# Radio-controlled load carrier

**Who needs it**
- Estate, forestry and site crews who move heavy loads where a truck sinks and a trailer can't follow.
- They want an eight-wheeled, skid-steered electric carrier with no driver on board.

**Load and deck**
- Payload 600 kg.
- Level room for two 1,200 × 800 mm pallets side by side, no more than 950 mm above the ground.
- A rest for tall loads, at least 1.3 m high, that takes 500 N at its top and clears away by hand.

**Size and mass**
- Fits a trailer bay 4.1 m long, 1.7 m wide and 1.7 m high.
- At most 1,000 kg empty.
- At least 150 mm of ground clearance when laden.

**Duty**
- 18 km/h on firm, level ground.
- Turns on the spot, laden, on firm soil.
- Four hours of laden work at 5 km/h between charges.
- Works in rain and mud, and wades 300 mm of water.

**Pulling, lifting, climbing on**
- Front winch with 15.6 kN of line pull.
- Standard 50.8 mm square hitch shank with 16 mm pin at both ends; 9.5 kN of pull at the rear.
- Crane lift when laden, on four slings at 45°.
- A step at each end for 1,500 N, and a padded handhold at the front, 1.1 to 1.5 m up, for 500 N.

**Safety**
- Stops and holds itself on loss of radio or power.
- Stop buttons at the front and at the controls.
- A dead carrier can be freed for towing from outside, without tools.

**Business**
- 25 a year, as a mid-priced product. Cost matters, but so does repair in the field.
- The maker is a sheet-metal, welding and machining shop. The volume pays for no press dies or injection moulds, and its edge tumbler takes pieces up to 300 mm.

# The design

**What the loads come to**

I budget 750 kg empty, but size the lifting and driving for 860 kg, since budgets of this kind grow. Laden, that is 1,460 kg, or 14.3 kN. Four slings at 45° then pull 14.3 / 4 / sin 45° = 5.1 kN each. A stiff frame may hang on two opposite slings, though, at 14.3 / 2 / sin 45° = 10.1 kN each. The eyes are worked out only for 5.1 kN, so they and their stays must be worked out for 10.1 kN before release.

Turning on the spot is the hard case for the drive. The wheels stand 665 mm fore or aft of the middle on average, and the track is about 1,225 mm. With a side friction of 0.5, each side needs 14.3 × 0.5 × 0.665 / 1.225 × 0.305 = 1.18 kN m.

**Two motors for eight wheels**

A motor in every hub would avoid chains. It would also need eight inverters and eight sets of cables in the mud, and each motor would have to cover for a neighbour that hangs in the air. I take one motor a side and chain the four wheels together, so the whole torque goes to whichever wheels grip.

Each motor gives 26 N m rated and 85 N m peak. A 20:1 planetary gearbox and a 14-to-16-tooth chain make 22.9:1. At 92% efficiency that is 547 N m rated and 1,787 N m peak a side, so turning is a short overload. At 4,000 rpm the wheels turn at 175 rpm, which on 610 mm tyres is 20 km/h.

The first chain pulls 1,787 / 0.0814 = 22 kN at peak. The next passes on three quarters of the torque, 19 kN, but all of it if the driven axle hangs in the air: 1,787 / 0.0713 = 25 kN. A standard ANSI 100 chain may pull only 22.6 kN, so all the chains are of the super series, good for 30 kN.

The tyres are the only springs. Suspension arms would have to carry the chains with them. The end axles stand 16 mm higher than the middle ones, which takes load off the wheels that scrub most in a turn.

**A hull that carries no wheel load**

A welded metal hull would need metres of watertight seam. I use one vacuum-formed HDPE tub, 7 mm thick, with its floor 200 mm above the ground. Forming asks for R40 to R60 corners and 1.2° of draft.

HDPE is too soft to hold axles, so a welded S355 frame of 6 mm laser-cut rails stands inside it. Each bearing flange passes through the wall on a spigot that bottoms on the rail. The wall floats between two sponge gaskets, squeezed from 8 to 5 mm. They are wedges, because the flange is square to the axle and the wall leans. The tub's holes for the frames' fixings are wide, as plastic grows more with heat than steel.

**Axles that come out sideways**

One wheel may get the torque of its whole side. A 32 mm shaft would then see 278 MPa in shear; the 40 mm neck sees 16 × 1,787,000 / (π × 40³) = 142 MPa. The wheel's load bends the neck as well, and both together, with its notch, are still to be worked out for fatigue. The shaft is 42CrMo4, turned, hobbed and induction hardened, on sealed spherical roller bearings 147 mm apart. Once the end bolt inside the hull is undone and the shaft is pressed out of its inner bearing, hub, shaft, flange, seal and outer bearing leave as one cartridge. A driver reaches the flange's screws through holes in the hub.

**A deck that pulls and lifts**

Wheels beside a deck would narrow it, so the deck lies over them, at 845 mm. Panels of 3 mm aluminium save mass on a welded steel frame.

The winch load acts at 814 mm and the deck's spine lies at 812 mm, so the pull runs almost straight through two 10 mm cheeks into the spine. Four braces lead it down to the rails. If they took it all, each would carry 15.6 / 4 / cos 50° = 6.1 kN; a 40 × 6 strip 460 mm long buckles at about 7 kN with hinged ends, and these are welded.

The rear hitch hangs 152 mm below the spine. Its 9.5 kN makes 1.44 kN m, and about 140 MPa in the cheeks' tails.

The side plates run on past the clipped corners as lifting eyes, doubled by 10 mm plates. The slings also pull inward, so mitred tubes run round the deck's edge, and a gusset stays each rear eye.

**Keeping the pallets' space clear**

Controls in the middle would split the deck. They go on a hump at the rear left corner. Ahead of its hatch about 1.8 m stays level at pallet width.

The load rest is a hoop of 35 × 2 tube with 1,323 mm between its legs. It pins every 45°, or comes off with its four pins. At 500 N each leg bends by 250 × 0.548 = 137 N m, or 87 MPa, and each lock pin takes 2.2 kN.

**Power, heat and stopping**

Laden at 5 km/h, with 8% rolling resistance, the wheels need 14.3 × 0.08 × 1.39 = 1.6 kW, or about 2.2 kW from the battery. A 51.2 V, 280 Ah pack holds 14.3 kWh. It lies low between the middle axles.

Air enters under hoods at the front, and two blowers drive it out at the rear, with all vents at 801 mm. Most control leads run in lanes beside the left shelf; the phase cables arch from the inverters to the motors.

A safety relay takes both stop buttons and the radio's stop contacts. It drops the contactors and cuts the inverters' torque, and spring-applied brakes close. They hold 60 × 22.9 = 1.37 kN m a side, or 9 kN at the ground. Two T-handles on the rear plate release them by cable for towing.

**Making twenty-five a year**

Laser, press brake, saw and welding make most of the steel and sheet. The tub needs a forming tool and a drilling jig, and the gaskets a simple two-plate mould. Small outside pieces are tumbled, strips and hoop plates are chamfered by machine, and larger sheets are brushed by hand while flat. Drives, winch, wheels, chains, battery and radio are bought.

**Building and reaching it**

The coated lower frame drops into the tub. The axles go in from the sides, then chains, drives, battery and electrics from above, and the deck frame bolts onto eight posts. Cover, panels, hoop and wheels follow. For the battery, the hoop, two cross strips and the middle panel come off, and the pack lifts out between the beams. The 12 V fuse box lies under the hatch.

**Check against the brief**

- **Payload:** 600 kg, spread over the panels; to be proof-loaded.
- **Pallet room and deck height:** met, 1.8 × 1.2 m for the pallets' 1.6 × 1.2 m, at 845 mm, with strips 3 mm and their screw heads 6 mm proud. Where the upright hoop crosses, it leaves 0.63 m of height; taller loads there need it folded back or off.
- **Load rest:** height met, 1.51 m. The tube sees 87 MPa at 500 N; pins and plates are to be proof-loaded.
- **Size:** met, 3.66 × 1.52 × 1.51 m.
- **Mass:** budget 750 kg; a sum of the pieces comes nearer 860 kg. Under the limit either way, to be weighed.
- **Ground clearance:** 200 mm less the tyres' squash, which may use 50 mm; to be measured.
- **Speed:** geared for 20 km/h; to be tested laden.
- **Turning:** within peak torque on firm soil; to be tested. On dry tarmac at 0.8 friction it could need 1.9 kN m, more than the motors have.
- **Running time:** 14.3 × 0.85 / 2.2 = 5.5 hours with 85% of the pack used; to be tested.
- **Rain, mud and wading:** sealed at every axle, with a bilge pump; to be tested.
- **Winch, rear hitch, steps and handhold:** to be proof-loaded. The handhold's height is met, as it is padded from 1,145 to 1,405 mm.
- **Lifting:** missed until the eyes and their stays are worked out for 10.1 kN; each eye is then to be proof-loaded to 1.25 × 10.1 = 12.6 kN.
- **Hitch fit:** met, 52 mm inside and 16.5 mm pin holes at both ends.
- **Stopping and towing release:** missed, as a broken first chain frees a whole side. What is provided is to be tested. The stop buttons are both there, one on the front plate and one on the console.
- **Volume and cost:** no hard tooling for presses or injection; not costed.

Three weak spots remain, and the first two, brakes and lifting eyes, can't stay. The axles have no brakes of their own, so a broken first chain frees a whole side, and on a slope the laden carrier could swing round or run away. Before any carrier goes out, each side needs a second, spring-applied brake that doesn't act through that chain, and that the T-handles free too. Their torque, their room in the hull and the run of their cables have to be worked out. The model still lacks these brakes and their release, and its lifting eyes are still the ones worked out only for 5.1 kN. The long side plates fit no edging machine and depend on hand brushing.

design.py (build123d, millimetres) builds the pieces and their assembly, and ends with product, the parts list, where each made piece names the folder of its shop programs. Its other words: bodies: what moves as one, the first standing still; joins: how the copies of a body hold; joints: a tree, each at 0 in the pose drawn; stops: copies that meet at the end of a range; couples: gears, screws, belts and cables; rolls: how it runs on the floor; cables: drawn only; order: each copy with the way it comes from, and how far; show: about six seconds of the product at work; along: threaded on before the wire is fixed; carries: the load of its use; yearly: how many are made in a year; spec: the ratings, loads, sizes and flows of such a product; drives: what moves each axis; tools: tool points with their payload. Part 1 of 5:

FILE: design.py
"""R8: an eight-wheeled, skid-steered electric load carrier. Its front (the winch) is -x, its left side -y."""

import math
from collections import namedtuple
from functools import cache

from build123d import *


def sin(degrees):
    return math.sin(math.radians(degrees))


def cos(degrees):
    return math.cos(math.radians(degrees))


def tan(degrees):
    return math.tan(math.radians(degrees))


def polar(radius, degrees):
    return radius * cos(degrees), radius * sin(degrees)


SIDES = (-1, 1)
CLEAR = {3: 3.4, 4: 4.5, 5: 5.5, 6: 6.6, 8: 9, 10: 11, 12: 13.5, 16: 16.5}
PITCH = {3: 0.5, 4: 0.7, 5: 0.8, 6: 1, 8: 1.25, 10: 1.5, 12: 1.75, 16: 2}
SEAM = 0.05
EDGE_BREAK = 0.3  # on the cut edges of outside sheet, chamfered or brushed before the coat; it isn't drawn
RIVET_NUT = {6: (9, 15), 8: (11, 17)}  # hole and length, for threads in tube walls and thin plate

# Chains: ANSI 100 of the super series, which may pull 30 kN
CHAIN_PITCH, ROLLER_D, ROLLER_W, TOOTH_W, LINK_H, LINK_T = 31.75, 19.05, 19.05, 17.6, 30, 4
AXLE_TEETH, DRIVE_TEETH, DRIVEN_TEETH, AXLE_LINKS, DRIVE_LINKS = 14, 14, 16, 56, 34
SEAT_R, TIP_OVER, FLANK_ANGLE, FLANK_L, TOOTH_TAPER = 9.7, 7, 26, 14, (8, 2)


def pitch_radius(teeth):
    return CHAIN_PITCH / 2 / sin(180 / teeth)


def centre_distance(links, small, large):
    free = links - (small + large) / 2
    return CHAIN_PITCH / 4 * (free + math.sqrt(free**2 - 2 * ((large - small) / math.pi) ** 2))


# Axles: the end ones stand higher, which eases turning on the spot
TYRE_R, AXLE_RISE, AXLE_GAP = 305, 16, 665
LOOP_SLOPE = math.degrees(math.asin(AXLE_RISE / AXLE_GAP))
END_X = AXLE_GAP / 2 + AXLE_GAP * cos(LOOP_SLOPE)
AXLES = [(-END_X, TYRE_R + AXLE_RISE), (-AXLE_GAP / 2, TYRE_R), (AXLE_GAP / 2, TYRE_R), (END_X, TYRE_R + AXLE_RISE)]
STATIONS = [(s, x, z) for s in SIDES for x, z in AXLES]

# Deck
DECK_Z, DECK_FRONT, DECK_REAR, DECK_HALF = 845, -1355, 1565, 700
FRONT_CLIP, REAR_CLIP = (115, 145), (215, 210)
PANEL_T, HEM_Z, SKIRT_Z, SKIRT_SCREW_Z = 3, 823, 783, 808
SKIRT_STEP_FRONT, SKIRT_STEP_REAR, SKIRT_RAMP = -1128, 1276, 40
FRONT_SCREWS_X, REAR_SCREWS_X = (-1030, -730, -430), (570, 880, 1190)
STRIPS_X, STRIP_W, STRIP_HALF, STRIP_SCREWS_Y = (-287, 420), 86, 692, (-630, 0, 630)
LONG_STRIP_W, LONG_STRIP_SCREWS_X = 70, (590, 1010, 1430)
PANEL_GAP, SKIRT_START, SKIRT_POINT, SKIRT_FOOT = 7, 40, 25, 65
FRAME_TOP = DECK_Z - PANEL_T
PLATE_T, PLATE_BOTTOM, PLATE_TOP = 4, 735, FRAME_TOP - PANEL_T
PLATE_Y = DECK_HALF - PANEL_T
EYES = [(-1316, 756, 9), (1460, 777, 173)]  # x, z, and the way that the doubler's tail points
EYE_D, EYE_HOLE, EYE_T, EYE_TAIL, EYE_NECK_Z = 128, 72, 10, 102, 820
EYE_GUSSET_T, EYE_GUSSET_SIDE, EYE_GUSSET_WING = 6, 58, 265  # stays a rear eye against the slings' inward pull
TUBE, TUBE_WALL, BEAM_Y, CROSS_BEAM_W = 40, 3, 275, 60
SPINE, SPINE_L, CHEEK_TAIL = 60, 500, 150  # lead the pull of hitch and winch into the deck frame
EDGE_TUBE_H, SIDE_TUBE_WALL = 20, 2  # mitred tubes run all round the deck's edge, and take the slings' inward pull
WING_GAP, CORNER_VENT = 1, 5  # a corner tube clears the bend of its wing, and its hole vents the welded tubes
BEAM_Z = FRAME_TOP - TUBE / 2
CROSS_BEAM_HALF = PLATE_Y - PLATE_T - TUBE
END_FACES = {-1: DECK_FRONT + PANEL_T, 1: DECK_REAR - PANEL_T}
END_BEAMS_X = [x - way * (PLATE_T + TUBE / 2) for way, x in END_FACES.items()]
BEAM_SPANS = [(END_BEAMS_X[0] + TUBE / 2, STRIPS_X[0] - CROSS_BEAM_W / 2), (STRIPS_X[0] + CROSS_BEAM_W / 2, STRIPS_X[1] - CROSS_BEAM_W / 2), (STRIPS_X[1] + CROSS_BEAM_W / 2, END_BEAMS_X[1] - TUBE / 2)]
KEY_HOLE = 18  # lets the head of a deck screw into its beam

# Cooling air comes in at the front plate and is blown out at the rear one, high up and under hoods
VENTS_Y, VENT_Z, VENT = (-390, -148), 801, (130, 34)
HOOD_T, HOOD_W, HOOD_DEPTH, HOOD_SPAN = 2, 140, 35, (-24, 21)
BLOWER_D, BLOWER_H, BLOWER_SCREW_Y = 180, 38, 82

# Orange cover
HUMP_Z, HUMP_FOOT_X, HUMP_TOP_X, HUMP_FOOT_Y, HUMP_TOP_Y, NOSE_SLOPE = 965, 852, (975, 1200), -330, -465, 65
CONSOLE_SLOPE = math.degrees(math.atan2(HUMP_Z - DECK_Z, HUMP_TOP_X[0] - HUMP_FOOT_X))
CONSOLE = {"Display": (62, -440), "Isolator": (122, -510), "Mode button": (55, -540), "Key switch": (118, -615), "Console stop": (45, -620)}  # up the slope, y
BEACON_X, ANTENNA_X, LAMP_X, FITTINGS_Y = 1022, 1110, 1195, -597
PANEL_HOLE, ANTENNA_HOLE = 22.5, 10.5  # 22 mm panel fittings, IEC 60947-5-1
HATCH_AT, HATCH_L, HATCH_W, HATCH_T, HATCH_RISE = (667, -516), 336, 270, 2, 9
OPENING_L, OPENING_W, HATCH_SCREW_X, HATCH_SCREW_Y, HATCH_SEAL_W, HATCH_SEAL_T, STANDOFF_D = 290, 225, 91, -37, 12, 13, 8.7

# Folding hoop
HOOP_X, HOOP_PIVOT_Z, HOOP_TOP_Z, HOOP_D, HOOP_WALL, HOOP_BEND, HOOP_TAIL = 66, 944, 1492, 35, 2, 105, 82
HOOP_Y = PLATE_Y - HOOP_D / 2 - 0.5
INDEX_R, INDEX_STEP, PIN_D, PIN_HOLE = 62, 45, 12, 12.5
HOOP_PLATE_T, HOOP_PLATE_HALF, HOOP_PLATE_TOP_HALF, HOOP_PLATE_SHOULDER, HOOP_PLATE_TOP = 6, 171, 98, 865, 960
HOOP_SCREWS_X, HOOP_SCREW_Z = (-152, 152), 804
LANYARD_SCREWS, PIN_GRIP = [(-92, 932), (92, 932)], HOOP_PLATE_T + PLATE_Y - HOOP_Y + HOOP_D / 2
LANYARD_LOOP_Z = 843  # a lock pin's lanyard hangs so low, and reaches the farthest index hole

# Tub
TUB_T, DRAFT = 7, 1.2
TUB_FULL = TUB_T + 0.06  # what is clamped to the formed wall sits on its full thickness
TUB_R, TUB_COVE, KNUCKLE_R, BOW_R = 45, 55, 60, 40
TUB_FLOOR = 200
TUB_HALF, SHELF_Z, FLARE_Z, LIP_Z = 433, 660, 732, 780
TUB_WAIST = TYRE_R + AXLE_RISE / 2  # the height at which its half width holds
WALL_BOLTS_X, WALL_BOLT_Z, WALL_WASHER = [18 + k * AXLE_GAP for k in (-1, 0, 1)], 333, (8.4, 25, 2)
AXLE_HOLE, WALL_HOLE, WALL_BOSS_D = 99.95, 14, 30  # all holes of the tub are wide, as it grows more with heat than the frames
BOW, BOW_SLOPE, STERN, STERN_SLOPE = (-1252, 510), 56, (1274, 504), 53
SHELF_INSETS = (90, 70, 130, 70, 90, 50, 14, 50)  # from each edge of the deck
RIM_SCREW_Z, RIM_END_Y, RIM_END_Z = 761, 250, 765
RIM_WING = 0.6  # where a screw holds the rim on each clipped corner
RIM_SEAL_T, RIM_GAP, RIM_SPACER_L, RIM_SPACER_D = 10, 6.5, 14, {6: 10, 8: 12}  # the rim slides on the spacers, between seal and washers
RIM_HOLE, RIM_WASHER_D, RIM_WASHER_T = 18, 25, 1.5
LIP_INSET = PANEL_T + PLATE_T + RIM_GAP
DRAIN_Z, DRAIN_Y, DRAIN_D, OUTLET_Z, OUTLET_D = 240, 120, 25, 600, 27

# One axle, measured outward from the tub's outer face
GASKET_T, GASKET_GAP, GASKET_TAB, GASKET_DRAFT = 8, 5, 6, 1.5
RING_T, RING_W, RING_CORNER, RAIL_T, RAIL_HOLE = 10, 128, 35, 6, 76
FLANGE_D, FLANGE_T, SPIGOT_D, NOSE_D, NOSE_L, BOLT_SQUARE = 152, 12, 96, 82, 10.5, 88
BEARING_BORE, BEARING_D, BEARING_W = 45, 85, 28  # sealed 22209, which locates the axle
JOURNAL_D, FLOATING_D = 40, 80  # sealed 22208, as wide, which floats in its housing
SEAL_BORE, SEAL_D, SEAL_W = 52, 68, 8
RING_BORE = SPIGOT_D + 0.1
SPIGOT_L = 2 * GASKET_GAP + TUB_T + RING_T
OUTER_RAIL, INNER_RAIL = GASKET_GAP - SPIGOT_L, -158
OUTER_BEARING, INNER_BEARING, BAY_MIDDLE = OUTER_RAIL + BEARING_W / 2, INNER_RAIL + RAIL_T / 2, (OUTER_RAIL + INNER_RAIL) / 2
HOUSING_D, HOUSING_L, HOUSING_FACE = 144, 30, INNER_RAIL - RING_T
CHAIN_OFFSET = 26
OUTER_CHAIN, INNER_CHAIN = BAY_MIDDLE + CHAIN_OFFSET, BAY_MIDDLE - CHAIN_OFFSET
SPROCKET_SPAN, SPROCKET_HUB_D, SPROCKET_END_D, SPROCKET_NOSE = (INNER_BEARING + BEARING_W / 2, OUTER_RAIL), 58, 53, 4
WEB_HOLES, WEB_HOLE_D, WEB_CIRCLE = AXLE_TEETH // 2, 20, 88
STACK_END = INNER_BEARING - BEARING_W / 2
WASHER_D, WASHER_T = 52, 6
Involute = namedtuple("Involute", "module teeth angle shift root minor")
GEARBOX_SPLINE = Involute(2, 21, 30, 0.2, 40.4, 41)  # DIN 5480 45x2x30x21
AXLE_SPLINE = Involute(1, 42, 25, 0.3, 40.1, 40.6)  # cut with a gear hob, as the shop has none for DIN 5480
SPLINE_D, SPLINE_TIP, SPLINE_PLAY = 45, 44.6, 0.08
SPLINE_START, SPLINE_LEAD, NECK_SPAN, NECK_R = SPROCKET_SPAN[0] + 2, 4, (OUTER_RAIL - 22, OUTER_RAIL + 2), 4
HUB_FACE, HUB_D, HUB_T, HUB_BOSS_D, HUB_BOSS_L, HUB_BORE, PILOT_D, PILOT_L, HUB_RECESS, ACCESS_D = 192, 145, 12, 68, 8, 45, 64, 14, 56, 14
HUB_BACK = HUB_FACE - HUB_T - HUB_BOSS_L
SHAFT_END, SHAFT_TIP, SHAFT_TAP, TRACK_END, TIGHT = STACK_END + 2, HUB_FACE + 5, 30, 32, 0.02
SHOULDER_FILLET, BONDED_SEAL = 1, {6: (6.7, 11, 1), 10: (10.7, 18, 1.5)}  # bore, outside, thickness
STUDS, STUD_CIRCLE, STUD_D, STUD_PITCH, STUD_HOLE = 5, 114.3, 12.7, 1.27, 13  # 5 on 4.5 inch, 1/2-20 UNF

# Wheel: 24 x 12-9 tyre on a 9 x 9 rim
RIM_R, RIM_HALF, RIM_FLANGE_R, RIM_WELL_R, RIM_T, DISC_T, WHEEL_OFFSET = 114.3, 114.5, 127, 95, 3, 4, 13
LUG_H, CROWN_R, CROWN_ANGLE, SHOULDER_R, TYRE_WALL, CHEVRONS = 12, 320, 14, 95, 8, 26
LUG_BLOCKS = [[(-7, -2, 15), (28, 24, 14), (62, 52, 14)], [(71, 59, 15), (112, 86, 15), (156, 104, 12)]]  # across the tread, back along it, half width
VALVE_R, VALVE_ANGLES, CAP_D, CAP_L = 103, (80, -55, -82, -147), 68, 64
CAP_GROOVE, CAP_GROOVE_DEPTH, CAP_BEAD = (6, 9), 0.8, 0.55  # in the hub's pilot

# Lower frame
RAIL_TOP, RAIL_BOTTOM = 425, 230
RAIL_ENDS = [(-1135, RAIL_TOP), (-1135, 390), (-1030, RAIL_BOTTOM), (1040, RAIL_BOTTOM), (1170, 405), (1170, RAIL_TOP)]
RAIL_WINDOW, RAIL_WEB = (200, 115, 40), 70
TIES_X, TIE_DROP, TIE_D, TIE_VENT, TIE_MARGIN = (-890, -225, 225, 855), 28, 30, 8, 25  # one beside each axle and below it; the windows end short of them
TIES = [(x, z - TIE_DROP) for x, (_, z) in zip(TIES_X, AXLES)]
CROSS_TUBES_X, CROSS_TUBE_L, CROSS_TUBE_H = (-1110, -350, 430, 1145), 840, 60
BATTERY_X, TRAY_SCREW_X = sum(CROSS_TUBES_X[1:3]) / 2, 180  # the pack lifts straight out between the deck's cross beams
FRAME_Z = RAIL_TOP + CROSS_TUBE_H
FLOOR_TUBES_X, FLOOR_TUBE, FLOOR_Z, FLOOR_SCREW_Y = (BATTERY_X - TRAY_SCREW_X, BATTERY_X + TRAY_SCREW_X, 560, -900, 900), 30, 262, 18
CAP_T, POST_HOLES_Z = 10, (515, 660)
POST_L = FRAME_TOP - TUBE - CAP_T - FRAME_Z
BRACE_W, BRACE_TOP, BRACE_ANGLE, BRACE_TOE = 40, 780, 50, 6  # stays the deck against the pull of winch, hitch and brakes
GUARD_Y, GUARD_W, GUARD_T = 357, 120, 2
GUARD_HUMP = [(630, 0), (710, 155), (880, 155), (1095, 0)]  # over the first chain
OIL_SLOTS = [(-950, 0), (-260, 0), (300, 0), (795, GUARD_HUMP[1][1])]

# Tensioners: a slider on two threaded rods pushes the upper run down. Its 64 mm of further travel take up 1.5% of wear
CHAIN_PLANES = (INNER_CHAIN, OUTER_CHAIN, INNER_CHAIN)
SLIDER_X, SLIDER_PUSH = 228, 32  # behind the loop's front axle; into a new chain
SLIDER_L, SLIDER_W, SLIDER_H, SLIDER_R, SLIDER_SCREW, SLIDER_TAP = 96, 44, 24, 110, 12, 14
BRIDGE_L, BRIDGE_W, BRIDGE_T, ROD_X, ROD_L = 130, 106, 12, 32, 140
WEAR_STRIP = (500, 40, 8)  # on the tub's floor, under each lower run

# Drive unit, measured outward from the middle of the first chain
DRIVE_Z, GEARBOX_RATIO = 540, 20
DRIVE_GAP = centre_distance(DRIVE_LINKS, DRIVE_TEETH, DRIVEN_TEETH)
DRIVE_SLOPE = -math.degrees(math.asin((DRIVE_Z - AXLES[3][1]) / DRIVE_GAP))
DRIVE_X = END_X - DRIVE_GAP * cos(DRIVE_SLOPE)
DRIVE_HUB = (-26, 20)
MOUNT_T, MOUNT_FACE, MOUNT_HALF, MOUNT_HEAD_R, FOOT_T, FOOT_W, FOOT_HALF = 10, -42, 125, 88, 8, 96, 138
GUSSET_X, GUSSET_T, GUSSET_L, GUSSET_H = 94, 6, 75, 75
BAR_X, BAR_W, BAR_T, FOOT_SCREWS, FOOT_SLOT = 118, 50, 15, (-66, -112), 25
FOOT_Z = RAIL_TOP + BAR_T
JACK_Y, JACK_Z, JACK_L, JACK_LUG_W = -50, FOOT_Z + 7, 50, 40
GEARBOX_D, GEARBOX_L, GEARBOX_PILOT, GEARBOX_CIRCLE, ADAPTER_T = 170, 112, 110, 140, 12
MOTOR_D, MOTOR_L, MOTOR_CIRCLE, MOTOR_SHAFT, PHASE_PITCH, MOTOR_STUD_R = 205, 138, 188, 24, 35, 140
BRAKE_D, BRAKE_L, BRAKE_CIRCLE, ENCODER_D, ENCODER_L, ENCODER_CIRCLE = 150, 50, 128, 58, 14, 76
MOTOR_FACE = MOUNT_FACE - GEARBOX_L
BRAKE_FACE = MOTOR_FACE - MOTOR_L
ENCODER_FACE = BRAKE_FACE - BRAKE_L
MOTOR_FAN, MOTOR_FAN_AT = (110, 38), MOTOR_FACE - 80
LEVER_AT, LEVER_T, LEVER_R, ANCHOR_X = BRAKE_FACE - 40, 8, 118, 72
RELEASES_Y, RELEASE_PULL, RELEASE_L = (100, 318), 40, 70  # the handles on the rear plate that free the brakes for towing

# Hitches, steps, winch and front post
RECEIVER, RECEIVER_WALL, RECEIVER_L, RECEIVER_Z, RECEIVER_PIN = 60, 4, 280, 660, 95  # takes a 50.8 mm (2 inch) shank
RECEIVER_HOLE = 63.5  # the usual 2 1/2 inch from the mouth, for shanks with a near shoulder
HITCHES = [(-1, -1632, -1456), (1, 1880, 1642)]  # the way that it points, x of its mouth, x of its hanger
CHEEK_T, HANGER, STEP_Z, STEP_BOLTS_Z, CRUSH_D = 10, 50, 422, (444, 480), 16
STEP_L, STEP_W, STEP_CLIP, STEP_RIM, STEP_T, STEP_OFFSET, EAR_T, EAR_H = 175, 360, (45, 60), 22, 4, 28, 5, 78
WINCH_X, WINCH_Z, WINCH_R, WINCH_FOOT, WINCH_HOLES, ROPE_R = -1580, 834, 52, 60, (76, 124), 38
WINCH_PLATE_T, WINCH_PLATE_X, WINCH_PLATE_HALF, WINCH_PLATE_TOP = 8, -1660, 85, 842
WINCH_PLATE_Z, WINCH_PLATE_BEND = WINCH_Z - WINCH_FOOT - WINCH_PLATE_T, 1.5 * WINCH_PLATE_T
FAIRLEAD_Z, FAIRLEAD_T, FAIRLEAD_SCREW_Y, HOOK_X, HOOK_Z, STRAP_L = 814, 18, 62, -1752, 780, 300
ROPE_SLOT, ROPE_SLOT_Z, FAIRLEAD_WINDOW = (76, 32), 811, (84, 40)  # clear the taut rope on every layer
WINCH_GUSSET_L, WINCH_GUSSET_H, WINCH_GUSSET_HEAD, WINCH_GUSSET_TOE = 42, 64, 12, 6  # stays the fairlead against a slanting rope
FRONT_CHEEK = [(-1390, PLATE_TOP), (-1417, WINCH_PLATE_Z), (-1635, WINCH_PLATE_Z), (-1635, 752), (-1510, 725), (-1510, 640), (-1400, 640), (END_FACES[-1], 700)]
REAR_CHEEK = [(1585, PLATE_TOP), (1720, 682), (1720, 640), (1600, 640), (END_FACES[1], 700)]
CHEEK_Y, HITCH_PIN_D, HITCH_PIN_L = (RECEIVER + CHEEK_T) / 2, 16, 70
MAST_X, MAST_D, MAST_WALL, MAST_TOP, SOCKET_TOP, MAST_PIN_Z, SLEEVE_D, SLEEVE_L, SLEEVE_CAP = -1447, 55, 2, 1405, 990, 805, 68, 260, 14
RECEIVER_TOP = RECEIVER_Z + RECEIVER / 2
PORT_Z, PORT_D, POD_SCREW_Y, GLANDS_Y, GLAND_D = 792, 16, 45, (105, 150), 20
FRONT_STOP_Y, RESET_Y, CHARGE_Y = 390, 435, 200
TRANSMITTER_AT = (-630, 165)

# Electrics
BATTERY, TRAY_T, TRAY_PLAY, TRAY_RIM = (570, 460, 290), 2, 3, 30
BATTERY_Z = FLOOR_Z + TRAY_T
BATTERY_TOP = BATTERY_Z + BATTERY[2]
BATTERY_STUDS = {"plus": (190, -120), "minus": (190, 0), "charge": (60, 150), "can": (60, -150)}
CLAMP_T, CLAMP_W, CLAMP_LIP, CLAMP_SCREW_Y, PAD_T, PAD_GAP = 4, 120, 34, 40, 6, 4
SPREADER_X, SPREADER_T, SPREADER_SPAN = CROSS_TUBES_X[2] + TUBE / 2, 10, (472, 686)
INVERTER_Y, INVERTER_Z, INVERTER_HOLES, STUD_Z = 150, 575, (146, 160), 690
CONTACTOR_Z, CONTACTOR_SCREW_Y, FUSE_Y, FUSE_Z, FUSE_STUD_Y, FUSE_SCREW_Z = 625, 42, 160, 645, 40, -38
COOLER, COOLER_Z, COOLER_SCREW_Y, FAN_LEAD_X = (120, 90, 68), 540, 52, 30
SHELF_T, SHELF_HALF, SHELF_SCREW_Y = 3, 150, 110
SHELF_TOP = FRAME_Z + SHELF_T
BUFFER_AT, BUFFER, STRAP_T, STRAP_W, STRAP_FOOT, STRAP_GROOVE = (-900, -50), (130, 170, 175), 2, 40, 32, 4
CONVERTER_AT, CONVERTER_SCREW_X, RELAY_AT, RELAY_SCREW_X = (-620, 0), 110, (-990, 100), 50
WINCH_CONTACTOR_AT, WINCH_CONTACTOR_SCREW_X = (-840, 100), 48
PUMP_X = 622
BOX_AT, BOX, BOX_WALL, BOX_LUGS, BOBBIN_H, LID_T = (795, -537), (220, 160, 58), 3, (246, 70), 15, 4
BOX_Z = SHELF_Z + TUB_T + BOBBIN_H
BOARD, BOARD_T, BOARD_Z, BOARD_HOLES = (194, 104), 1.6, 11, [(x, y) for x in (-91, 0, 91) for y in (-44, 24)]
LID_SCREWS = (206, 146)
PORTS = {"Supply": 2, "Safety": 10, "Winch relay": 6, "Battery CAN": 4, "Left inverter": 4, "Right inverter": 4, "Console": 8, "Display": 4, "Radio": 4}  # ways; only the plugs of the one CAN bus are alike
PORT_PITCH, PLUG_Y, ENTRY_Z, ENTRY = 20, 42, 20, (180, 18)
PEGS, PEG_Y = {8: (-2.35, 2.35), 10: (-3.85, 3.85)}, PLUG_Y + 4.32  # of the Micro-Fit sockets; smaller ones have one in the middle
PORT_X = {name: (k - (len(PORTS) - 1) / 2) * PORT_PITCH for k, name in enumerate(PORTS)}
RADIO_AT, RADIO_SCREW_X = (1150, -540), 75
SAFETY_AT, SAFETY_SCREW_X, FUSE_BOX_AT, FUSE_BOX_SCREW_X = (366, -540), 95, (586, -540), 62  # the fuses lie under the hatch


# ---------------------------------------------------------------- ways of drawing

UP, DOWN = (0, 0, 1), (0, 0, -1)
ON_BASE = (Align.CENTER, Align.CENTER, Align.MIN)
HANGING = (Align.CENTER, Align.CENTER, Align.MAX)
STERN_OUT = Vector(sin(STERN_SLOPE), 0, -cos(STERN_SLOPE))
CONSOLE_OUT = Vector(-sin(CONSOLE_SLOPE), 0, cos(CONSOLE_SLOPE))


def at(point, way=UP, x=None):
    """The place at a point whose z is the given way."""
    way = Vector(way)
    return Location(Plane(point, x_dir=x or ((1, 0, 0) if abs(way.X) < 1e-6 else (0, 1, 0)), z_dir=way))


def along(distance):
    return Pos(0, 0, distance)


FLIP = Rot(180, 0, 0)
UPRIGHT = Rot(90, 0, 0)


def grid(length, width):
    return [(i * length / 2, j * width / 2) for i in SIDES for j in SIDES]


def circle_of(diameter, count, start=0):
    return [polar(diameter / 2, start + k * 360 / count) for k in range(count)]


def half_section(*points):
    """The section of a turned piece, from (radius, z) corners."""
    return Face(Wire.make_polygon([(r, 0, z) for r, z in points]))


def edges_of(loop):
    return list(zip(loop, loop[1:] + loop[:1]))


def inset(loop, normal, amounts):
    """Each edge of an anticlockwise outline, moved inward by its own amount: (start, end)."""
    ways = [(b - a).normalized() for a, b in edges_of(loop)]

    def corner(point, own, other):
        moved, across = point + normal.cross(ways[own]) * amounts[own], normal.cross(ways[other])
        skew = ways[own].dot(across)
        return moved if abs(skew) < 1e-6 else moved + ways[own] * ((amounts[other] - (moved - point).dot(across)) / skew)

    return [(corner(a, k, k - 1), corner(b, k, (k + 1) % len(loop))) for k, (a, b) in enumerate(edges_of(loop))]


def folded(t, outward, *facets, beside=(), radius=None):
    """Sheet metal from the corners of its outer facets. The first is the base; each other is a flange, bent along
    its first edge. Other edges that meet, or meet a facet beside the piece, are cut back to a welding seam.
    Bends that meet in a corner stop one thickness short of it, as a relief."""
    r = radius or t
    loops = [[Vector(p) for p in facet] for facet in (*facets, *beside)]
    name = lambda a, b: tuple(round(v, 3) for v in (*a, *b))
    normal = lambda loop: sum((a.cross(b) for a, b in edges_of(loop)), Vector()).normalized()
    bends = [loop[:2] for loop in loops[1 : len(facets)]]
    bent = {name(*ends) for a, b in bends for ends in ((a, b), (b, a))}
    owner, trimmed = {}, {}
    for k, loop in enumerate(loops):
        if any(name(*e) in owner for e in edges_of(loop)) or k == 0 and normal(loop).dot(Vector(outward)) < 0:
            loop.reverse()
        owner |= {name(*e): normal(loop) for e in edges_of(loop)}

    def setback(a, b):
        if name(b, a) not in owner:
            return 0
        n, m = owner[name(a, b)], owner[name(b, a)]
        half, outside = tan(n.get_angle(m) / 2), n.cross(m).dot(b - a) > 0
        return (r + t * outside) * half if name(a, b) in bent else t * outside * half + SEAM

    for loop in loops[: len(facets)]:
        rim = inset(loop, normal(loop), [setback(*e) for e in edges_of(loop)])
        trimmed |= {name(*e): ends for e, ends in zip(edges_of(loop), rim)}
        corners = [p for p, q in edges_of([p for ends in rim for p in ends]) if (q - p).length > 1e-4]
        extrude(Face(Wire.make_polygon(corners)), t, dir=-normal(loop))
    for a, b in bends:
        n, m, way = owner[name(a, b)], owner[name(b, a)], (b - a).normalized()
        (p, q), (u, v) = trimmed[name(a, b)], trimmed[name(b, a)]
        p, q = p + way * max((v - p).dot(way), 0), q + way * min((u - q).dot(way), 0)
        relief = lambda corner: t * (sum((corner - end).length < 1e-3 for ends in bends for end in ends) > 1)
        p, q = p + way * relief(a), q - way * relief(b)
        centre = p - n * (r + t) if n.cross(m).dot(way) > 0 else p + n * r
        revolve(Face(Wire.make_polygon([p, q, q - n * t, p - n * t])), Axis(centre, n.cross(m)), n.get_angle(m))


def rim_of(a, b, z):
    """A plain upright flange from the edge a-b to the height z."""
    return [a, b, (b[0], b[1], z), (a[0], a[1], z)]


def strip_facets(path, width):
    """The facets of a bent strip whose outer face follows the (x, z) path."""
    return [[(a[0], -width / 2, a[1]), (a[0], width / 2, a[1]), (b[0], width / 2, b[1]), (b[0], -width / 2, b[1])] for a, b in zip(path, path[1:])]


def box_tube(width, height, wall, span, radius=None):
    """Hollow section along x."""
    radius = radius or 2 * wall
    with BuildSketch(Plane.YZ.offset(span[0])) as section:
        RectangleRounded(width, height, radius)
        RectangleRounded(width - 2 * wall, height - 2 * wall, radius - wall, mode=Mode.SUBTRACT)
    extrude(section.sketch, span[1] - span[0])


def drilled(places, diameter, depth=None):
    with Locations(*places):
        Hole(diameter / 2, depth)


def deck_outline(amounts=0, z=DECK_Z):
    """The deck's eight corners, anticlockwise from the front end of the left edge, moved inward."""
    left = [(DECK_FRONT, FRONT_CLIP[1] - DECK_HALF), (DECK_FRONT + FRONT_CLIP[0], -DECK_HALF), (DECK_REAR - REAR_CLIP[0], -DECK_HALF), (DECK_REAR, REAR_CLIP[1] - DECK_HALF)]
    loop = [Vector(x, y, z) for x, y in left[1:] + [(x, -y) for x, y in left[::-1]] + left[:1]]
    return [tuple(a) for a, _ in inset(loop, Vector(UP), amounts if isinstance(amounts, tuple) else [amounts] * 8)]


def on_axle(s, x, z, outward=0, turn=0):
    """A place on an axle line, with z outward from the tub's face; turn is measured from +x toward the top."""
    return at((x, s * (TUB_HALF + outward), z), (0, s, 0), (cos(turn), 0, sin(turn)))


def lean_out(s):
    return Vector(0, s * cos(DRAFT), -sin(DRAFT))


def on_wall(s, x, z):
    """A place on the outer face of the tub's side wall, which leans with its draft; x points up."""
    return at((x, s * (TUB_HALF + (z - TUB_WAIST) * tan(DRAFT)), z), lean_out(s), (0, s * sin(DRAFT), cos(DRAFT)))


def on_stern(y, z):
    return at((STERN[0] + (z - STERN[1]) / tan(STERN_SLOPE), y, z), STERN_OUT)


def on_console(name):
    up, y = CONSOLE[name]
    return at((HUMP_FOOT_X + up * cos(CONSOLE_SLOPE), y, DECK_Z + up * sin(CONSOLE_SLOPE)), CONSOLE_OUT)


def on_end(way, y, z=PORT_Z):
    """A place on the outer face of the front (-1) or rear (1) plate."""
    return at((END_FACES[way], y, z), (way, 0, 0), (0, way, 0))


def on_side(s, x, z, outward=0):
    """A place on the outer face of a side plate."""
    return at((x, s * (PLATE_Y + outward), z), (0, s, 0))


def wing_ends(way, s, z):
    """The outer face of a clipped corner, from the side plate to the end plate."""
    corners = [Vector(p) for p in deck_outline(PANEL_T, z) if way * p[0] > 0 and s * p[1] > 0]
    return sorted(corners, key=lambda p: way * p.X)


def on_wing(way, s):
    """The place of the rim's screw on a clipped corner."""
    side, end = wing_ends(way, s, RIM_END_Z)
    return at(side + (end - side) * RIM_WING, Vector(UP).cross(end - side) * way * s, UP)


BOLTS = grid(BOLT_SQUARE, BOLT_SQUARE)
DRIVE_Y = TUB_HALF + OUTER_CHAIN
WALL_BOLTS = [on_wall(s, x, WALL_BOLT_Z) for s in SIDES for x in WALL_BOLTS_X]
RIM_SCREWS = [on_side(s, x, RIM_SCREW_Z) for s in SIDES for x in FRONT_SCREWS_X + REAR_SCREWS_X] + [on_end(way, s * RIM_END_Y, RIM_END_Z) for way in SIDES for s in SIDES] + [on_wing(way, s) for way in SIDES for s in SIDES]
HOOP_SCREWS = {z: [on_side(s, HOOP_X + x, z) for s in SIDES for x in HOOP_SCREWS_X] for z in (HOOP_SCREW_Z, RIM_SCREW_Z)}
RIM_FIXINGS = {6: RIM_SCREWS, 8: HOOP_SCREWS[RIM_SCREW_Z]}
BOBBINS = [(BOX_AT[0] + x, BOX_AT[1] + y) for x, y in grid(*BOX_LUGS)]
RADIO_SCREWS = [(RADIO_AT[0] + i * RADIO_SCREW_X, RADIO_AT[1]) for i in SIDES]
CASE_SCREWS = [(x + i * reach, y) for (x, y), reach in ((SAFETY_AT, SAFETY_SCREW_X), (FUSE_BOX_AT, FUSE_BOX_SCREW_X)) for i in SIDES]
TUB_HOLES = [  # places on the outer face, diameter
    ([on_wall(*station) for station in STATIONS], AXLE_HOLE),
    ([on_wall(*station) * Pos(*bolt) for station in STATIONS for bolt in BOLTS] + WALL_BOLTS, WALL_HOLE),
    ([place * along(-PLATE_T - RIM_GAP) for places in RIM_FIXINGS.values() for place in places], RIM_HOLE),
    ([at((x, y, SHELF_Z), DOWN) for x, y in BOBBINS + RADIO_SCREWS + CASE_SCREWS], CLEAR[6]),
    ([on_stern(s * DRAIN_Y, DRAIN_Z) for s in SIDES], DRAIN_D),
    ([on_stern(0, OUTLET_Z)], OUTLET_D),
]


# ---------------------------------------------------------------- tub and lower frame


def rounded_tier(walls, floor, depth, radius):
    """One convex tier of the tub, depth inside its outer face; walls are (point, outward) pairs."""
    with BuildPart() as tier:
        with Locations((0, 0, floor + radius)):
            Box(4000, 2000, LIP_Z + 100 - floor, align=ON_BASE)
        for point, out in walls:
            split(bisect_by=Plane(point, z_dir=out).offset(-radius), keep=Keep.BOTTOM)
        offset(amount=radius - depth, kind=Kind.ARC)
    return tier.part


@cache
def tub_body(depth, top, ease=0):
    """The solid inside the tub's outer face (depth 0) or inner face, cut off at the height top; ease enlarges its radii."""
    well = [((0, s * TUB_HALF, TUB_WAIST), lean_out(s)) for s in SIDES]
    well += [((STERN[0], 0, STERN[1]), STERN_OUT), ((DECK_FRONT - 200, 0, 0), (-1, 0, 0)), ((0, 0, SHELF_Z + 2 * TUB_R + 5), UP)]
    lips, flares = [], []
    for (a, b), shelf, flare in zip(edges_of(deck_outline(LIP_INSET, RIM_SCREW_Z)), deck_outline(SHELF_INSETS, SHELF_Z), deck_outline(LIP_INSET, FLARE_Z)):
        way = (Vector(b) - Vector(a)).normalized()
        lips.append((a, way.cross(Vector(UP)) * cos(DRAFT) + Vector(DOWN) * sin(DRAFT)))
        flares.append((shelf, way.cross(Vector(flare) - Vector(shelf))))
    bow = lips[5:] + flares[5::2] + [((BOW[0], 0, BOW[1]), (-sin(BOW_SLOPE), 0, -cos(BOW_SLOPE)))]
    with BuildPart() as body:
        add(rounded_tier(well, TUB_FLOOR, depth, TUB_R + ease))
        add(rounded_tier(lips[:5] + flares[:5], SHELF_Z, depth, TUB_R + ease))
        shelf = body.faces().filter_by(Plane.XY).filter_by_position(Axis.Z, SHELF_Z - 1, SHELF_Z + TUB_T + 1)[0]
        fillet(shelf.inner_wires()[0].edges(), TUB_COVE + ease / 2 + depth)
        add(rounded_tier(bow, 0, depth, KNUCKLE_R), mode=Mode.INTERSECT)
        split(bisect_by=Plane.XY.offset(top + 20), keep=Keep.BOTTOM)
        floor = body.faces().filter_by(Plane.XY).sort_by(Axis.Z)[0]
        fillet(floor.edges().sort_by(Axis.X)[0], BOW_R + ease - depth)
        split(bisect_by=Plane.XY.offset(top), keep=Keep.BOTTOM)
    return body.part


@cache
def make_tub():
    with BuildPart() as tub:
        add(tub_body(0, LIP_Z))
        add(tub_body(TUB_T, LIP_Z + 10), mode=Mode.SUBTRACT)
        for places, diameter in TUB_HOLES:
            drilled(places, diameter, TUB_T + 2)
    return tub.part


@cache
def make_wear_strip():
    length, width, height = WEAR_STRIP
    with BuildPart() as strip:
        with BuildSketch(Plane.XZ):
            Trapezoid(length, height, 45, align=(Align.CENTER, Align.MIN))
        extrude(amount=width / 2, both=True)
    return strip.part


def side_rail(hole, screw_hole=0):
    """Drawn about the line of the middle axles."""
    with BuildPart() as rail:
        with BuildSketch():
            Polygon(*[(x, z - TYRE_R) for x, z in RAIL_ENDS], align=None)
            with Locations(*[(x, z - TYRE_R) for x, z in AXLES]):
                Circle(hole / 2, mode=Mode.SUBTRACT)
                if screw_hole:
                    with Locations(*BOLTS):
                        Circle(screw_hole / 2, mode=Mode.SUBTRACT)
            with Locations(*[(x, z - TYRE_R) for x, z in TIES]):
                Circle(TIE_VENT / 2, mode=Mode.SUBTRACT)
            for start, way in [(k * AXLE_GAP + way * RAIL_WEB / 2, way) for k in (-1, 0, 1) for way in SIDES]:
                length = min([RAIL_WINDOW[0]] + [abs(x - start) - TIE_MARGIN for x in TIES_X if way * (x - start) > 0])
                with Locations((start + way * length / 2, AXLE_RISE)):
                    RectangleRounded(length, *RAIL_WINDOW[1:], mode=Mode.SUBTRACT)
        extrude(amount=RAIL_T / 2, both=True)
    return rail.part


@cache
def make_rail():
    return side_rail(RAIL_HOLE, 13)


@cache
def make_inner_rail():
    return side_rail(SPIGOT_D + 1)


@cache
def make_rail_tie():
    """Holds the outer rail to the inner one against a wheel's side load. It passes between the upper and lower runs of the chains."""
    with BuildPart() as tie:
        Cylinder(TIE_D / 2, OUTER_RAIL - INNER_RAIL - 2 * RAIL_T, align=ON_BASE)
        Hole(TIE_D / 2 - TUBE_WALL)
    return tie.part


@cache
def make_bearing_ring(bore=RING_BORE):
    """It centres the spigot of a flange or housing, and is tapped for its four screws. A mandrel holds each axle's two rings in line while they are welded."""
    with BuildPart() as ring:
        with BuildSketch():
            RectangleRounded(RING_W, RING_W, RING_CORNER)
        extrude(amount=RING_T)
        Hole(bore / 2)
        drilled(BOLTS, 10)
    return ring.part


GASKET_WEDGE = DRAFT * GASKET_T / GASKET_GAP


@cache
def make_gasket():
    """Closed-cell sponge at its free thickness, thickest at its tab on +x. Ring and flange stand square to the axle,
    and the wedge takes up the draft of the wall between them, so that a wall of 5.5 to 7 mm squeezes it by 25 to 40% all round."""
    with BuildPart() as gasket:
        with BuildSketch():
            RectangleRounded(RING_W, RING_W, RING_CORNER)
            with Locations((RING_W / 2, 0)):
                Circle(GASKET_TAB)
            Circle(RING_BORE / 2, mode=Mode.SUBTRACT)
            with Locations(*BOLTS):
                Circle(CLEAR[10] / 2, mode=Mode.SUBTRACT)
        extrude(amount=2 * GASKET_T, taper=GASKET_DRAFT)
        split(bisect_by=Plane((0, 0, GASKET_T), z_dir=(-sin(GASKET_WEDGE), 0, cos(GASKET_WEDGE))), keep=Keep.BOTTOM)
    return gasket.part


WALL_BOSS_L = (WALL_BOLT_Z - TUB_WAIST) * tan(DRAFT) - TUB_FULL - OUTER_RAIL


@cache
def make_wall_boss():
    """The tub's wall is bolted to its face between two axles. Its foot is mitred to the draft, and welded to the outer rail, which closes its thread."""
    with BuildPart() as boss:
        Cylinder(WALL_BOSS_D / 2, 2 * WALL_BOSS_L, align=HANGING)
        split(bisect_by=Plane((0, 0, -WALL_BOSS_L), z_dir=(sin(DRAFT), 0, cos(DRAFT))))
        Hole(8 / 2)
    return boss.part


@cache
def make_cross_tube():
    with BuildPart() as tube:
        box_tube(TUBE, CROSS_TUBE_H, TUBE_WALL, (-CROSS_TUBE_L / 2, CROSS_TUBE_L / 2))
        drilled([(s * y, 0, CROSS_TUBE_H / 2) for s in SIDES for y in (CLAMP_SCREW_Y, SHELF_SCREW_Y, GUARD_Y)], RIVET_NUT[6][0], TUBE_WALL + 1)
    return tube.part


FLOOR_TUBE_HALF = TUB_HALF + INNER_RAIL


@cache
def make_floor_tube():
    with BuildPart() as tube:
        box_tube(FLOOR_TUBE, FLOOR_TUBE, TUBE_WALL, (-FLOOR_TUBE_HALF, FLOOR_TUBE_HALF))
        drilled([(s * FLOOR_SCREW_Y, 0, FLOOR_TUBE / 2) for s in SIDES], RIVET_NUT[6][0], TUBE_WALL + 1)
    return tube.part


@cache
def make_drive_bar():
    with BuildPart() as bar:
        Box(CROSS_TUBE_L, BAR_W, BAR_T, align=ON_BASE)
        drilled([(s * (DRIVE_Y + y), 0) for s in SIDES for y in FOOT_SCREWS], 10)
    return bar.part


@cache
def make_jack_lug():
    """Its screw pushes a drive unit's foot away from the axle, and backs the foot's bolts against the chain's pull."""
    with BuildPart() as lug:
        with BuildSketch() as sketch:
            with Locations((0, RAIL_TOP - JACK_Z)):
                Rectangle(JACK_LUG_W, JACK_LUG_W, align=(Align.CENTER, Align.MIN))
            fillet(sketch.vertices().group_by(Axis.Y)[-1], 10)
        extrude(amount=BAR_T)
        Hole(12 / 2)
    return lug.part


@cache
def make_post():
    with BuildPart() as post:
        box_tube(TUBE, TUBE, TUBE_WALL, (0, POST_L))
        drilled([(z - FRAME_Z, 0, TUBE / 2) for z in POST_HOLES_Z], RIVET_NUT[8][0], TUBE_WALL + 1)
    return post.part


@cache
def make_post_cap():
    with BuildPart() as cap:
        with BuildSketch():
            RectangleRounded(TUBE + 10, TUBE, 2 * TUBE_WALL)
        extrude(amount=CAP_T)
        Hole(10 / 2)
    return cap.part


@cache
def make_post_brace():
    """It runs from the head of a middle post forward and down to the inner rail's edge. Drawn from where the post's face and that edge would meet."""
    rise = BRACE_TOP - RAIL_TOP
    run = BRACE_TOE + (rise - BRACE_TOE) / tan(BRACE_ANGLE)
    heel = BRACE_TOE + rise / tan(BRACE_ANGLE) - BRACE_W / sin(BRACE_ANGLE)
    with BuildPart() as brace:
        with BuildSketch():
            Polygon((0, rise), (-BRACE_TOE, rise), (-run, BRACE_TOE), (-run, 0), (-heel, 0), (0, heel * tan(BRACE_ANGLE)), align=None)
        extrude(amount=RAIL_T / 2, both=True)
    return brace.part


RODS = [(i * ROD_X, 0) for i in SIDES]
SLIDER_SCREWS = [(i * SLIDER_SCREW, 0) for i in SIDES]
SLIDER_CENTRE = (SLIDER_X, pitch_radius(AXLE_TEETH) - SLIDER_PUSH + LINK_H / 2 + SLIDER_R)


def on_loop(s, k):
    """The place of an axle chain: on its front axle, with x toward the next one and y up."""
    (x, z), slope = AXLES[k], (k - 1) * LOOP_SLOPE
    return at((x, s * (TUB_HALF + CHAIN_PLANES[k]), z), (0, -1, 0), (cos(slope), 0, sin(slope)))


LOOPS = [on_loop(s, k) for s in SIDES for k in range(len(CHAIN_PLANES))]
SLIDERS = [Pos((loop * Pos(*SLIDER_CENTRE)).position) * along(SLIDER_H - SLIDER_R) for loop in LOOPS]


@cache
def make_bridge():
    """Lies on both rails, with its holes over either chain."""
    with BuildPart() as bridge:
        with Locations((0, -CHAIN_OFFSET)):
            Box(BRIDGE_W, BRIDGE_L, BRIDGE_T, align=ON_BASE)
        drilled(RODS, CLEAR[16])
    return bridge.part


@cache
def make_chain_guard():
    path = [(CROSS_TUBES_X[0] - TUBE / 2, 0), *GUARD_HUMP, (CROSS_TUBES_X[3] + TUBE / 2, 0)]
    with BuildPart() as guard:
        folded(GUARD_T, DOWN, *strip_facets(path, GUARD_W))
        with BuildSketch(*[Plane((x, 0, z)) for x, z in OIL_SLOTS]):
            SlotOverall(GUARD_W - 16, 10, rotation=90)  # for the oil can, too narrow for a finger
        extrude(amount=GUARD_T, mode=Mode.SUBTRACT)
        drilled([(x, 0) for x in CROSS_TUBES_X], CLEAR[6])
        drilled([(slider.position.X + x, slider.position.Y - math.copysign(GUARD_Y, slider.position.Y)) for slider in SLIDERS for x, _ in RODS], 18)
    return guard.part


@cache
def make_slider_plate():
    with BuildPart() as plate:
        with BuildSketch():
            RectangleRounded(SLIDER_L, SLIDER_W, 4)
        extrude(amount=BRIDGE_T)
        drilled(RODS, 16)
        drilled(SLIDER_SCREWS, CLEAR[6])
    return plate.part


@cache
def make_slider():
    with BuildPart() as slider:
        Box(SLIDER_L, SLIDER_W, SLIDER_H, align=HANGING)
        with Locations((0, 0, SLIDER_R - SLIDER_H)):
            Cylinder(SLIDER_R, SLIDER_W, rotation=(90, 0, 0), mode=Mode.INTERSECT)
        drilled(SLIDER_SCREWS, 6, SLIDER_TAP + 4)
    return slider.part


# ---------------------------------------------------------------- axles and sprockets


def spline_flanks(spline, play, inner, outer):
    """For each tooth of an involute spline, three points up one flank and three down the other; a gap lies on +x."""
    pitch, diameters = spline.module * spline.teeth / 2, (inner, (inner + outer) / 2, outer)
    thickness = spline.module * (math.pi / 2 + 2 * spline.shift * tan(spline.angle)) + play
    involute = lambda r: math.tan(a := math.acos(pitch * cos(spline.angle) / r)) - a
    half = lambda r: math.degrees(thickness / 2 / pitch + involute(pitch) - involute(r))
    return [[polar(d / 2, (k + 0.5) * 360 / spline.teeth + way * half(d / 2)) for way in SIDES for d in diameters[::-way]] for k in range(spline.teeth)]


def spline_bore(spline):
    return [point for tooth in spline_flanks(spline, 0, spline.minor, SPLINE_D) for point in tooth]


@cache
def spline_gaps(spline):
    """What the hob takes out between a shaft's teeth; the play comes off these."""
    teeth = spline_flanks(spline, -SPLINE_PLAY, spline.root, SPLINE_D)
    with BuildSketch() as gap:
        with BuildLine():
            ThreePointArc(*teeth[0][3:])
            Line(teeth[0][5], teeth[1][0])
            ThreePointArc(*teeth[1][:3])
            Line(teeth[1][2], teeth[0][3])
        make_face()
    with BuildSketch() as gaps:
        with PolarLocations(0, spline.teeth):
            add(gap.sketch)
    return gaps.sketch


SHAFT_JOURNAL_R, SHAFT_SEAT_R, SHAFT_SHOULDER = (JOURNAL_D + TIGHT) / 2, (BEARING_BORE + TIGHT) / 2, OUTER_RAIL + BEARING_W
SHAFT_JOURNAL = [(JOURNAL_D / 2 - 1, SHAFT_END), (SHAFT_JOURNAL_R, SHAFT_END + 2), (SHAFT_JOURNAL_R, SPLINE_START)]
SHAFT_SPLINE = [(SPLINE_TIP / 2, SPLINE_START + SPLINE_LEAD), (SPLINE_TIP / 2, NECK_SPAN[1])]
SHAFT_SEAT = [(SHAFT_SEAT_R, NECK_SPAN[1] + 1), (SHAFT_SEAT_R, SHAFT_SHOULDER), (SEAL_BORE / 2 - 1, SHAFT_SHOULDER), (SEAL_BORE / 2, SHAFT_SHOULDER + 2), (SEAL_BORE / 2, TRACK_END)]
SHAFT_STUB = [(SEAL_BORE / 2, HUB_BACK), (HUB_BORE / 2 - 0.025, HUB_BACK), (HUB_BORE / 2 - 0.025, SHAFT_TIP - 1), (HUB_BORE / 2 - 1, SHAFT_TIP)]


@cache
def make_axle_shaft():
    """The spline rises from the journal with a lead-in; the round-bottomed neck behind it lets the hob run out."""
    with BuildPart() as shaft:
        revolve(half_section((0, SHAFT_END), *SHAFT_JOURNAL, *SHAFT_SPLINE, *SHAFT_SEAT[:-1], *SHAFT_STUB, (0, SHAFT_TIP)), Axis.Z)
        r, z = SHAFT_SEAT[1]
        fillet(shaft.edges().filter_by(GeomType.CIRCLE).sort_by_distance((r, 0, z))[0], SHOULDER_FILLET)
        with BuildSketch(Plane.XZ):
            with Locations((JOURNAL_D / 2 + NECK_R, sum(NECK_SPAN) / 2)):
                SlotOverall(NECK_SPAN[1] - NECK_SPAN[0], 2 * NECK_R, rotation=90)
        revolve(axis=Axis.Z, mode=Mode.SUBTRACT)
        extrude(along(SPLINE_START) * spline_gaps(AXLE_SPLINE), NECK_SPAN[0] + NECK_R - SPLINE_START, dir=UP, mode=Mode.SUBTRACT)
        drilled([(0, 0, SHAFT_END)], 12, SHAFT_TAP)
    return shaft.part


HUB_FRONT = [(PILOT_D / 2 - 1, PILOT_L), (PILOT_D / 2, PILOT_L - 1), (PILOT_D / 2, 0), (HUB_D / 2 - 1, 0), (HUB_D / 2, -1), (HUB_D / 2, -HUB_T)]
HUB_REAR = [(HUB_BOSS_D / 2 + HUB_BOSS_L, -HUB_T), (HUB_BOSS_D / 2, -HUB_T - HUB_BOSS_L)]
HUB_INSIDE = [(HUB_RECESS / 2, PILOT_L), (HUB_RECESS / 2, 0), (HUB_BORE / 2, 0), (HUB_BORE / 2, -HUB_T - HUB_BOSS_L)]

ACCESS_HOLES = circle_of(BOLT_SQUARE / cos(45), STUDS, 180 / STUDS)  # a straight driver reaches the flange's screws through them


@cache
def make_hub():
    """Welded to its shaft on both sides, before that is hardened; its pilot centres the rim, and the cap snaps into the groove."""
    with BuildPart() as hub:
        revolve(half_section(*HUB_FRONT, *HUB_REAR, *HUB_INSIDE[::-1]), Axis.Z)
        revolve(half_section(*[(PILOT_D / 2 - CAP_GROOVE_DEPTH, z) for z in CAP_GROOVE], *[(PILOT_D, z) for z in CAP_GROOVE[::-1]]), Axis.Z, mode=Mode.SUBTRACT)
        drilled(circle_of(STUD_CIRCLE, STUDS), STUD_HOLE)
        drilled(ACCESS_HOLES, ACCESS_D)
    return hub.part


FLANGE_TOP, FLANGE_SHOULDER = FLANGE_T + NOSE_L, BEARING_W - SPIGOT_L
FLANGE_SPIGOT = [(SPIGOT_D / 2 - 1, -SPIGOT_L), (SPIGOT_D / 2, 1 - SPIGOT_L), (SPIGOT_D / 2, 0), (FLANGE_D / 2, 0), (FLANGE_D / 2, FLANGE_T - 1)]
FLANGE_NOSE = [(NOSE_D / 2 - 1, FLANGE_TOP), (NOSE_D / 2, FLANGE_TOP - 1), (NOSE_D / 2, FLANGE_T), (FLANGE_D / 2 - 1, FLANGE_T), (FLANGE_D / 2, FLANGE_T - 1)]
FLANGE_SEAT = [(BEARING_D / 2 + 0.5, -SPIGOT_L), (BEARING_D / 2, 1 - SPIGOT_L), (BEARING_D / 2, FLANGE_SHOULDER), (RAIL_HOLE / 2, FLANGE_SHOULDER), (RAIL_HOLE / 2, FLANGE_SHOULDER + 4), (SEAL_D / 2 - 3, FLANGE_SHOULDER + 4), (SEAL_D / 2 - 3, FLANGE_TOP - SEAL_W)]
FLANGE_GLAND = [(SEAL_D / 2 + 0.5, FLANGE_TOP), (SEAL_D / 2, FLANGE_TOP - 1), (SEAL_D / 2, FLANGE_TOP - SEAL_W), (SEAL_D / 2 - 3, FLANGE_TOP - SEAL_W)]


@cache
def make_bearing_flange():
    """Its spigot passes the tub's wall and bottoms on the rail, which sets the squeeze of both gaskets."""
    with BuildPart() as flange:
        revolve(half_section(*FLANGE_SPIGOT, *FLANGE_NOSE[-2::-1], *FLANGE_GLAND[:-1], *FLANGE_SEAT[::-1]), Axis.Z)
        drilled(BOLTS, CLEAR[10])
    return flange.part


HOUSING_OUTSIDE = [(SPIGOT_D / 2 - 1, HOUSING_L), (SPIGOT_D / 2, HOUSING_L - 1), (SPIGOT_D / 2, 0), (HOUSING_D / 2, 0), (HOUSING_D / 2, 1 - FLANGE_T), (HOUSING_D / 2 - 1, -FLANGE_T)]
HOUSING_BORE = [(FLOATING_D / 2 + 0.5, -FLANGE_T), (FLOATING_D / 2 + 0.01, 1 - FLANGE_T), (FLOATING_D / 2 + 0.01, HOUSING_L)]


@cache
def make_bearing_housing():
    """Its spigot passes ring and rail, so that the bearing stands in the rail's plane; the plain H7 bore lets it float 3 mm and more each way."""
    with BuildPart() as housing:
        revolve(half_section(*HOUSING_OUTSIDE, *HOUSING_BORE), Axis.Z)
        drilled(BOLTS, CLEAR[10])
    return housing.part


def tooth_gap(teeth):
    """The gap on +x: its mouth, where the flank meets the seat, and the seat's bottom; the other flank mirrors it."""
    pitch = pitch_radius(teeth)
    seat = (pitch - SEAT_R * sin(FLANK_ANGLE), SEAT_R * cos(FLANK_ANGLE))
    return (seat[0] + FLANK_L * cos(FLANK_ANGLE), seat[1] + FLANK_L * sin(FLANK_ANGLE)), seat, (pitch - SEAT_R, 0)


def row_section(teeth, z):
    """One row of teeth, from the hub over its tapered tip and back to the hub."""
    tip, low, high = pitch_radius(teeth) + TIP_OVER, z - TOOTH_W / 2, z + TOOTH_W / 2
    depth, thinning = TOOTH_TAPER
    return [(SPROCKET_HUB_D / 2, low), (tip - depth, low), (tip, low + thinning), (tip, high - thinning), (tip - depth, high), (SPROCKET_HUB_D / 2, high)]


def hub_end(z, way):
    """One end of a sprocket's hub, from the foot of the spline's lead-in to the hub's outside."""
    return [(JOURNAL_D / 2 + 0.1, z - way * 1.5), (SPLINE_D / 2 + 0.3, z), (SPROCKET_END_D / 2, z), (SPROCKET_HUB_D / 2, z - way * SPROCKET_NOSE)]


WEB_SPOTS = circle_of(WEB_CIRCLE, WEB_HOLES, 180 / AXLE_TEETH)


def sprocket(span, rows, spline=AXLE_SPLINE):
    """Rows are (teeth, z), from the inner end outward. All rows of an axle are one piece, which fills the room between its bearings."""
    other = lambda p: (p[0], -p[1])
    with BuildPart() as wheel:
        revolve(half_section(*hub_end(span[0], -1), *[corner for row in rows for corner in row_section(*row)], *hub_end(span[1], 1)[::-1]), Axis.Z)
        for teeth, z in rows:
            mouth, seat, bottom = tooth_gap(teeth)
            with BuildSketch(mode=Mode.PRIVATE) as gap:
                with BuildLine():
                    Polyline(seat, mouth, other(mouth), other(seat))
                    ThreePointArc(other(seat), bottom, seat)
                make_face()
            with BuildSketch(Plane.XY.offset(z)):
                with PolarLocations(0, teeth):
                    add(gap.sketch)
            extrude(amount=TOOTH_W / 2, both=True, mode=Mode.SUBTRACT)
        with BuildSketch(Plane.XY.offset(span[0])):
            Polygon(*spline_bore(spline), align=None)
        extrude(amount=span[1] - span[0], mode=Mode.SUBTRACT)
        drilled(WEB_SPOTS, WEB_HOLE_D)
    return wheel.part


FRONT_ROWS, DRIVE_ROWS = [(AXLE_TEETH, INNER_CHAIN)], [(DRIVE_TEETH, 0)]
MIDDLE_ROWS, REAR_ROWS = ([*FRONT_ROWS, (teeth, OUTER_CHAIN)] for teeth in (AXLE_TEETH, DRIVEN_TEETH))


@cache
def make_front_sprocket():
    return sprocket(SPROCKET_SPAN, FRONT_ROWS)


@cache
def make_sprocket():
    return sprocket(SPROCKET_SPAN, MIDDLE_ROWS)


@cache
def make_rear_sprocket():
    return sprocket(SPROCKET_SPAN, REAR_ROWS)


@cache
def make_drive_sprocket():
    return sprocket(DRIVE_HUB, DRIVE_ROWS, GEARBOX_SPLINE)


@cache
def make_end_washer():
    with BuildPart() as washer:
        Cylinder(WASHER_D / 2, WASHER_T, align=ON_BASE)
        chamfer(washer.edges().filter_by(GeomType.CIRCLE), 0.5)
        Hole(CLEAR[12] / 2)
    return washer.part


# ---------------------------------------------------------------- drive mounts and trays


@cache
def make_mount_plate():
    base = FOOT_Z + FOOT_T - DRIVE_Z
    with BuildPart() as plate:
        with BuildSketch():
            Circle(MOUNT_HEAD_R)
            Polygon((-MOUNT_HALF, base), (MOUNT_HALF, base), polar(MOUNT_HEAD_R, 20), polar(MOUNT_HEAD_R, 160), align=None)
        extrude(amount=MOUNT_T)
        Hole(GEARBOX_PILOT / 2 + 0.4)
        drilled(circle_of(GEARBOX_CIRCLE, 6), CLEAR[10])
    return plate.part


@cache
def make_mount_foot():
    """Its slots set the first chain."""
    with BuildPart() as foot:
        with BuildSketch():
            with Locations((0, MOUNT_FACE + MOUNT_T + 6 - FOOT_W / 2)):
                RectangleRounded(2 * FOOT_HALF, FOOT_W, 6)
            with Locations(*[(i * BAR_X, y) for i in SIDES for y in FOOT_SCREWS]):
                SlotOverall(FOOT_SLOT, CLEAR[10], mode=Mode.SUBTRACT)
        extrude(amount=FOOT_T)
    return foot.part


@cache
def make_mount_gusset():
    with BuildPart() as gusset:
        with BuildSketch():
            Polygon((0, 0), (GUSSET_L, 0), (GUSSET_L, 10), (10, GUSSET_H), (0, GUSSET_H), align=None)
        extrude(amount=GUSSET_T / 2, both=True)
    return gusset.part


def pan(t, outward, corners, rim_z):
    """A flat sheet with a flange along each edge."""
    folded(t, outward, corners, *[rim_of(a, b, rim_z) for a, b in edges_of(corners)])


def corners_of(length, width, z=0):
    return [(-length / 2, -width / 2, z), (length / 2, -width / 2, z), (length / 2, width / 2, z), (-length / 2, width / 2, z)]


TRAY_SCREWS = grid(2 * TRAY_SCREW_X, 2 * FLOOR_SCREW_Y)


@cache
def make_battery_tray():
    length, width = (size + 2 * (TRAY_PLAY + TRAY_T) for size in BATTERY[:2])
    with BuildPart() as tray:
        pan(TRAY_T, DOWN, corners_of(length, width), TRAY_RIM)
        with BuildSketch():
            with GridLocations(0, 220, 1, 2):
                RectangleRounded(290, 160, 20)
        extrude(amount=TRAY_T, mode=Mode.SUBTRACT)
        drilled(TRAY_SCREWS, CLEAR[6])
    return tray.part


@cache
def make_battery_clamp():
    """Drawn about its screws on the cross tube."""
    web, lip = BATTERY_X + BATTERY[0] / 2 + 6 - CROSS_TUBES_X[2], BATTERY_TOP + PAD_GAP - FRAME_Z
    with BuildPart() as clamp:
        folded(CLAMP_T, DOWN, *strip_facets([(TUBE / 2 - 4, 0), (web, 0), (web, lip), (web - CLAMP_LIP, lip)], CLAMP_W))
        drilled([(0, s * CLAMP_SCREW_Y) for s in SIDES], CLEAR[6])
    return clamp.part


INVERTER_SCREWS = [(s * INVERTER_Y + y, INVERTER_Z + z) for s in SIDES for y, z in grid(*INVERTER_HOLES)]
SWITCHGEAR_SCREWS = [(s * CONTACTOR_SCREW_Y, CONTACTOR_Z) for s in SIDES] + [(s * y + i * reach, z) for y, reach, z in ((FUSE_Y, FUSE_STUD_Y, FUSE_Z + FUSE_SCREW_Z), (INVERTER_Y, COOLER_SCREW_Y, COOLER_Z)) for s in SIDES for i in SIDES]
SPREADER_BOLTS = [(s * BEAM_Y, z) for s in SIDES for z in POST_HOLES_Z]
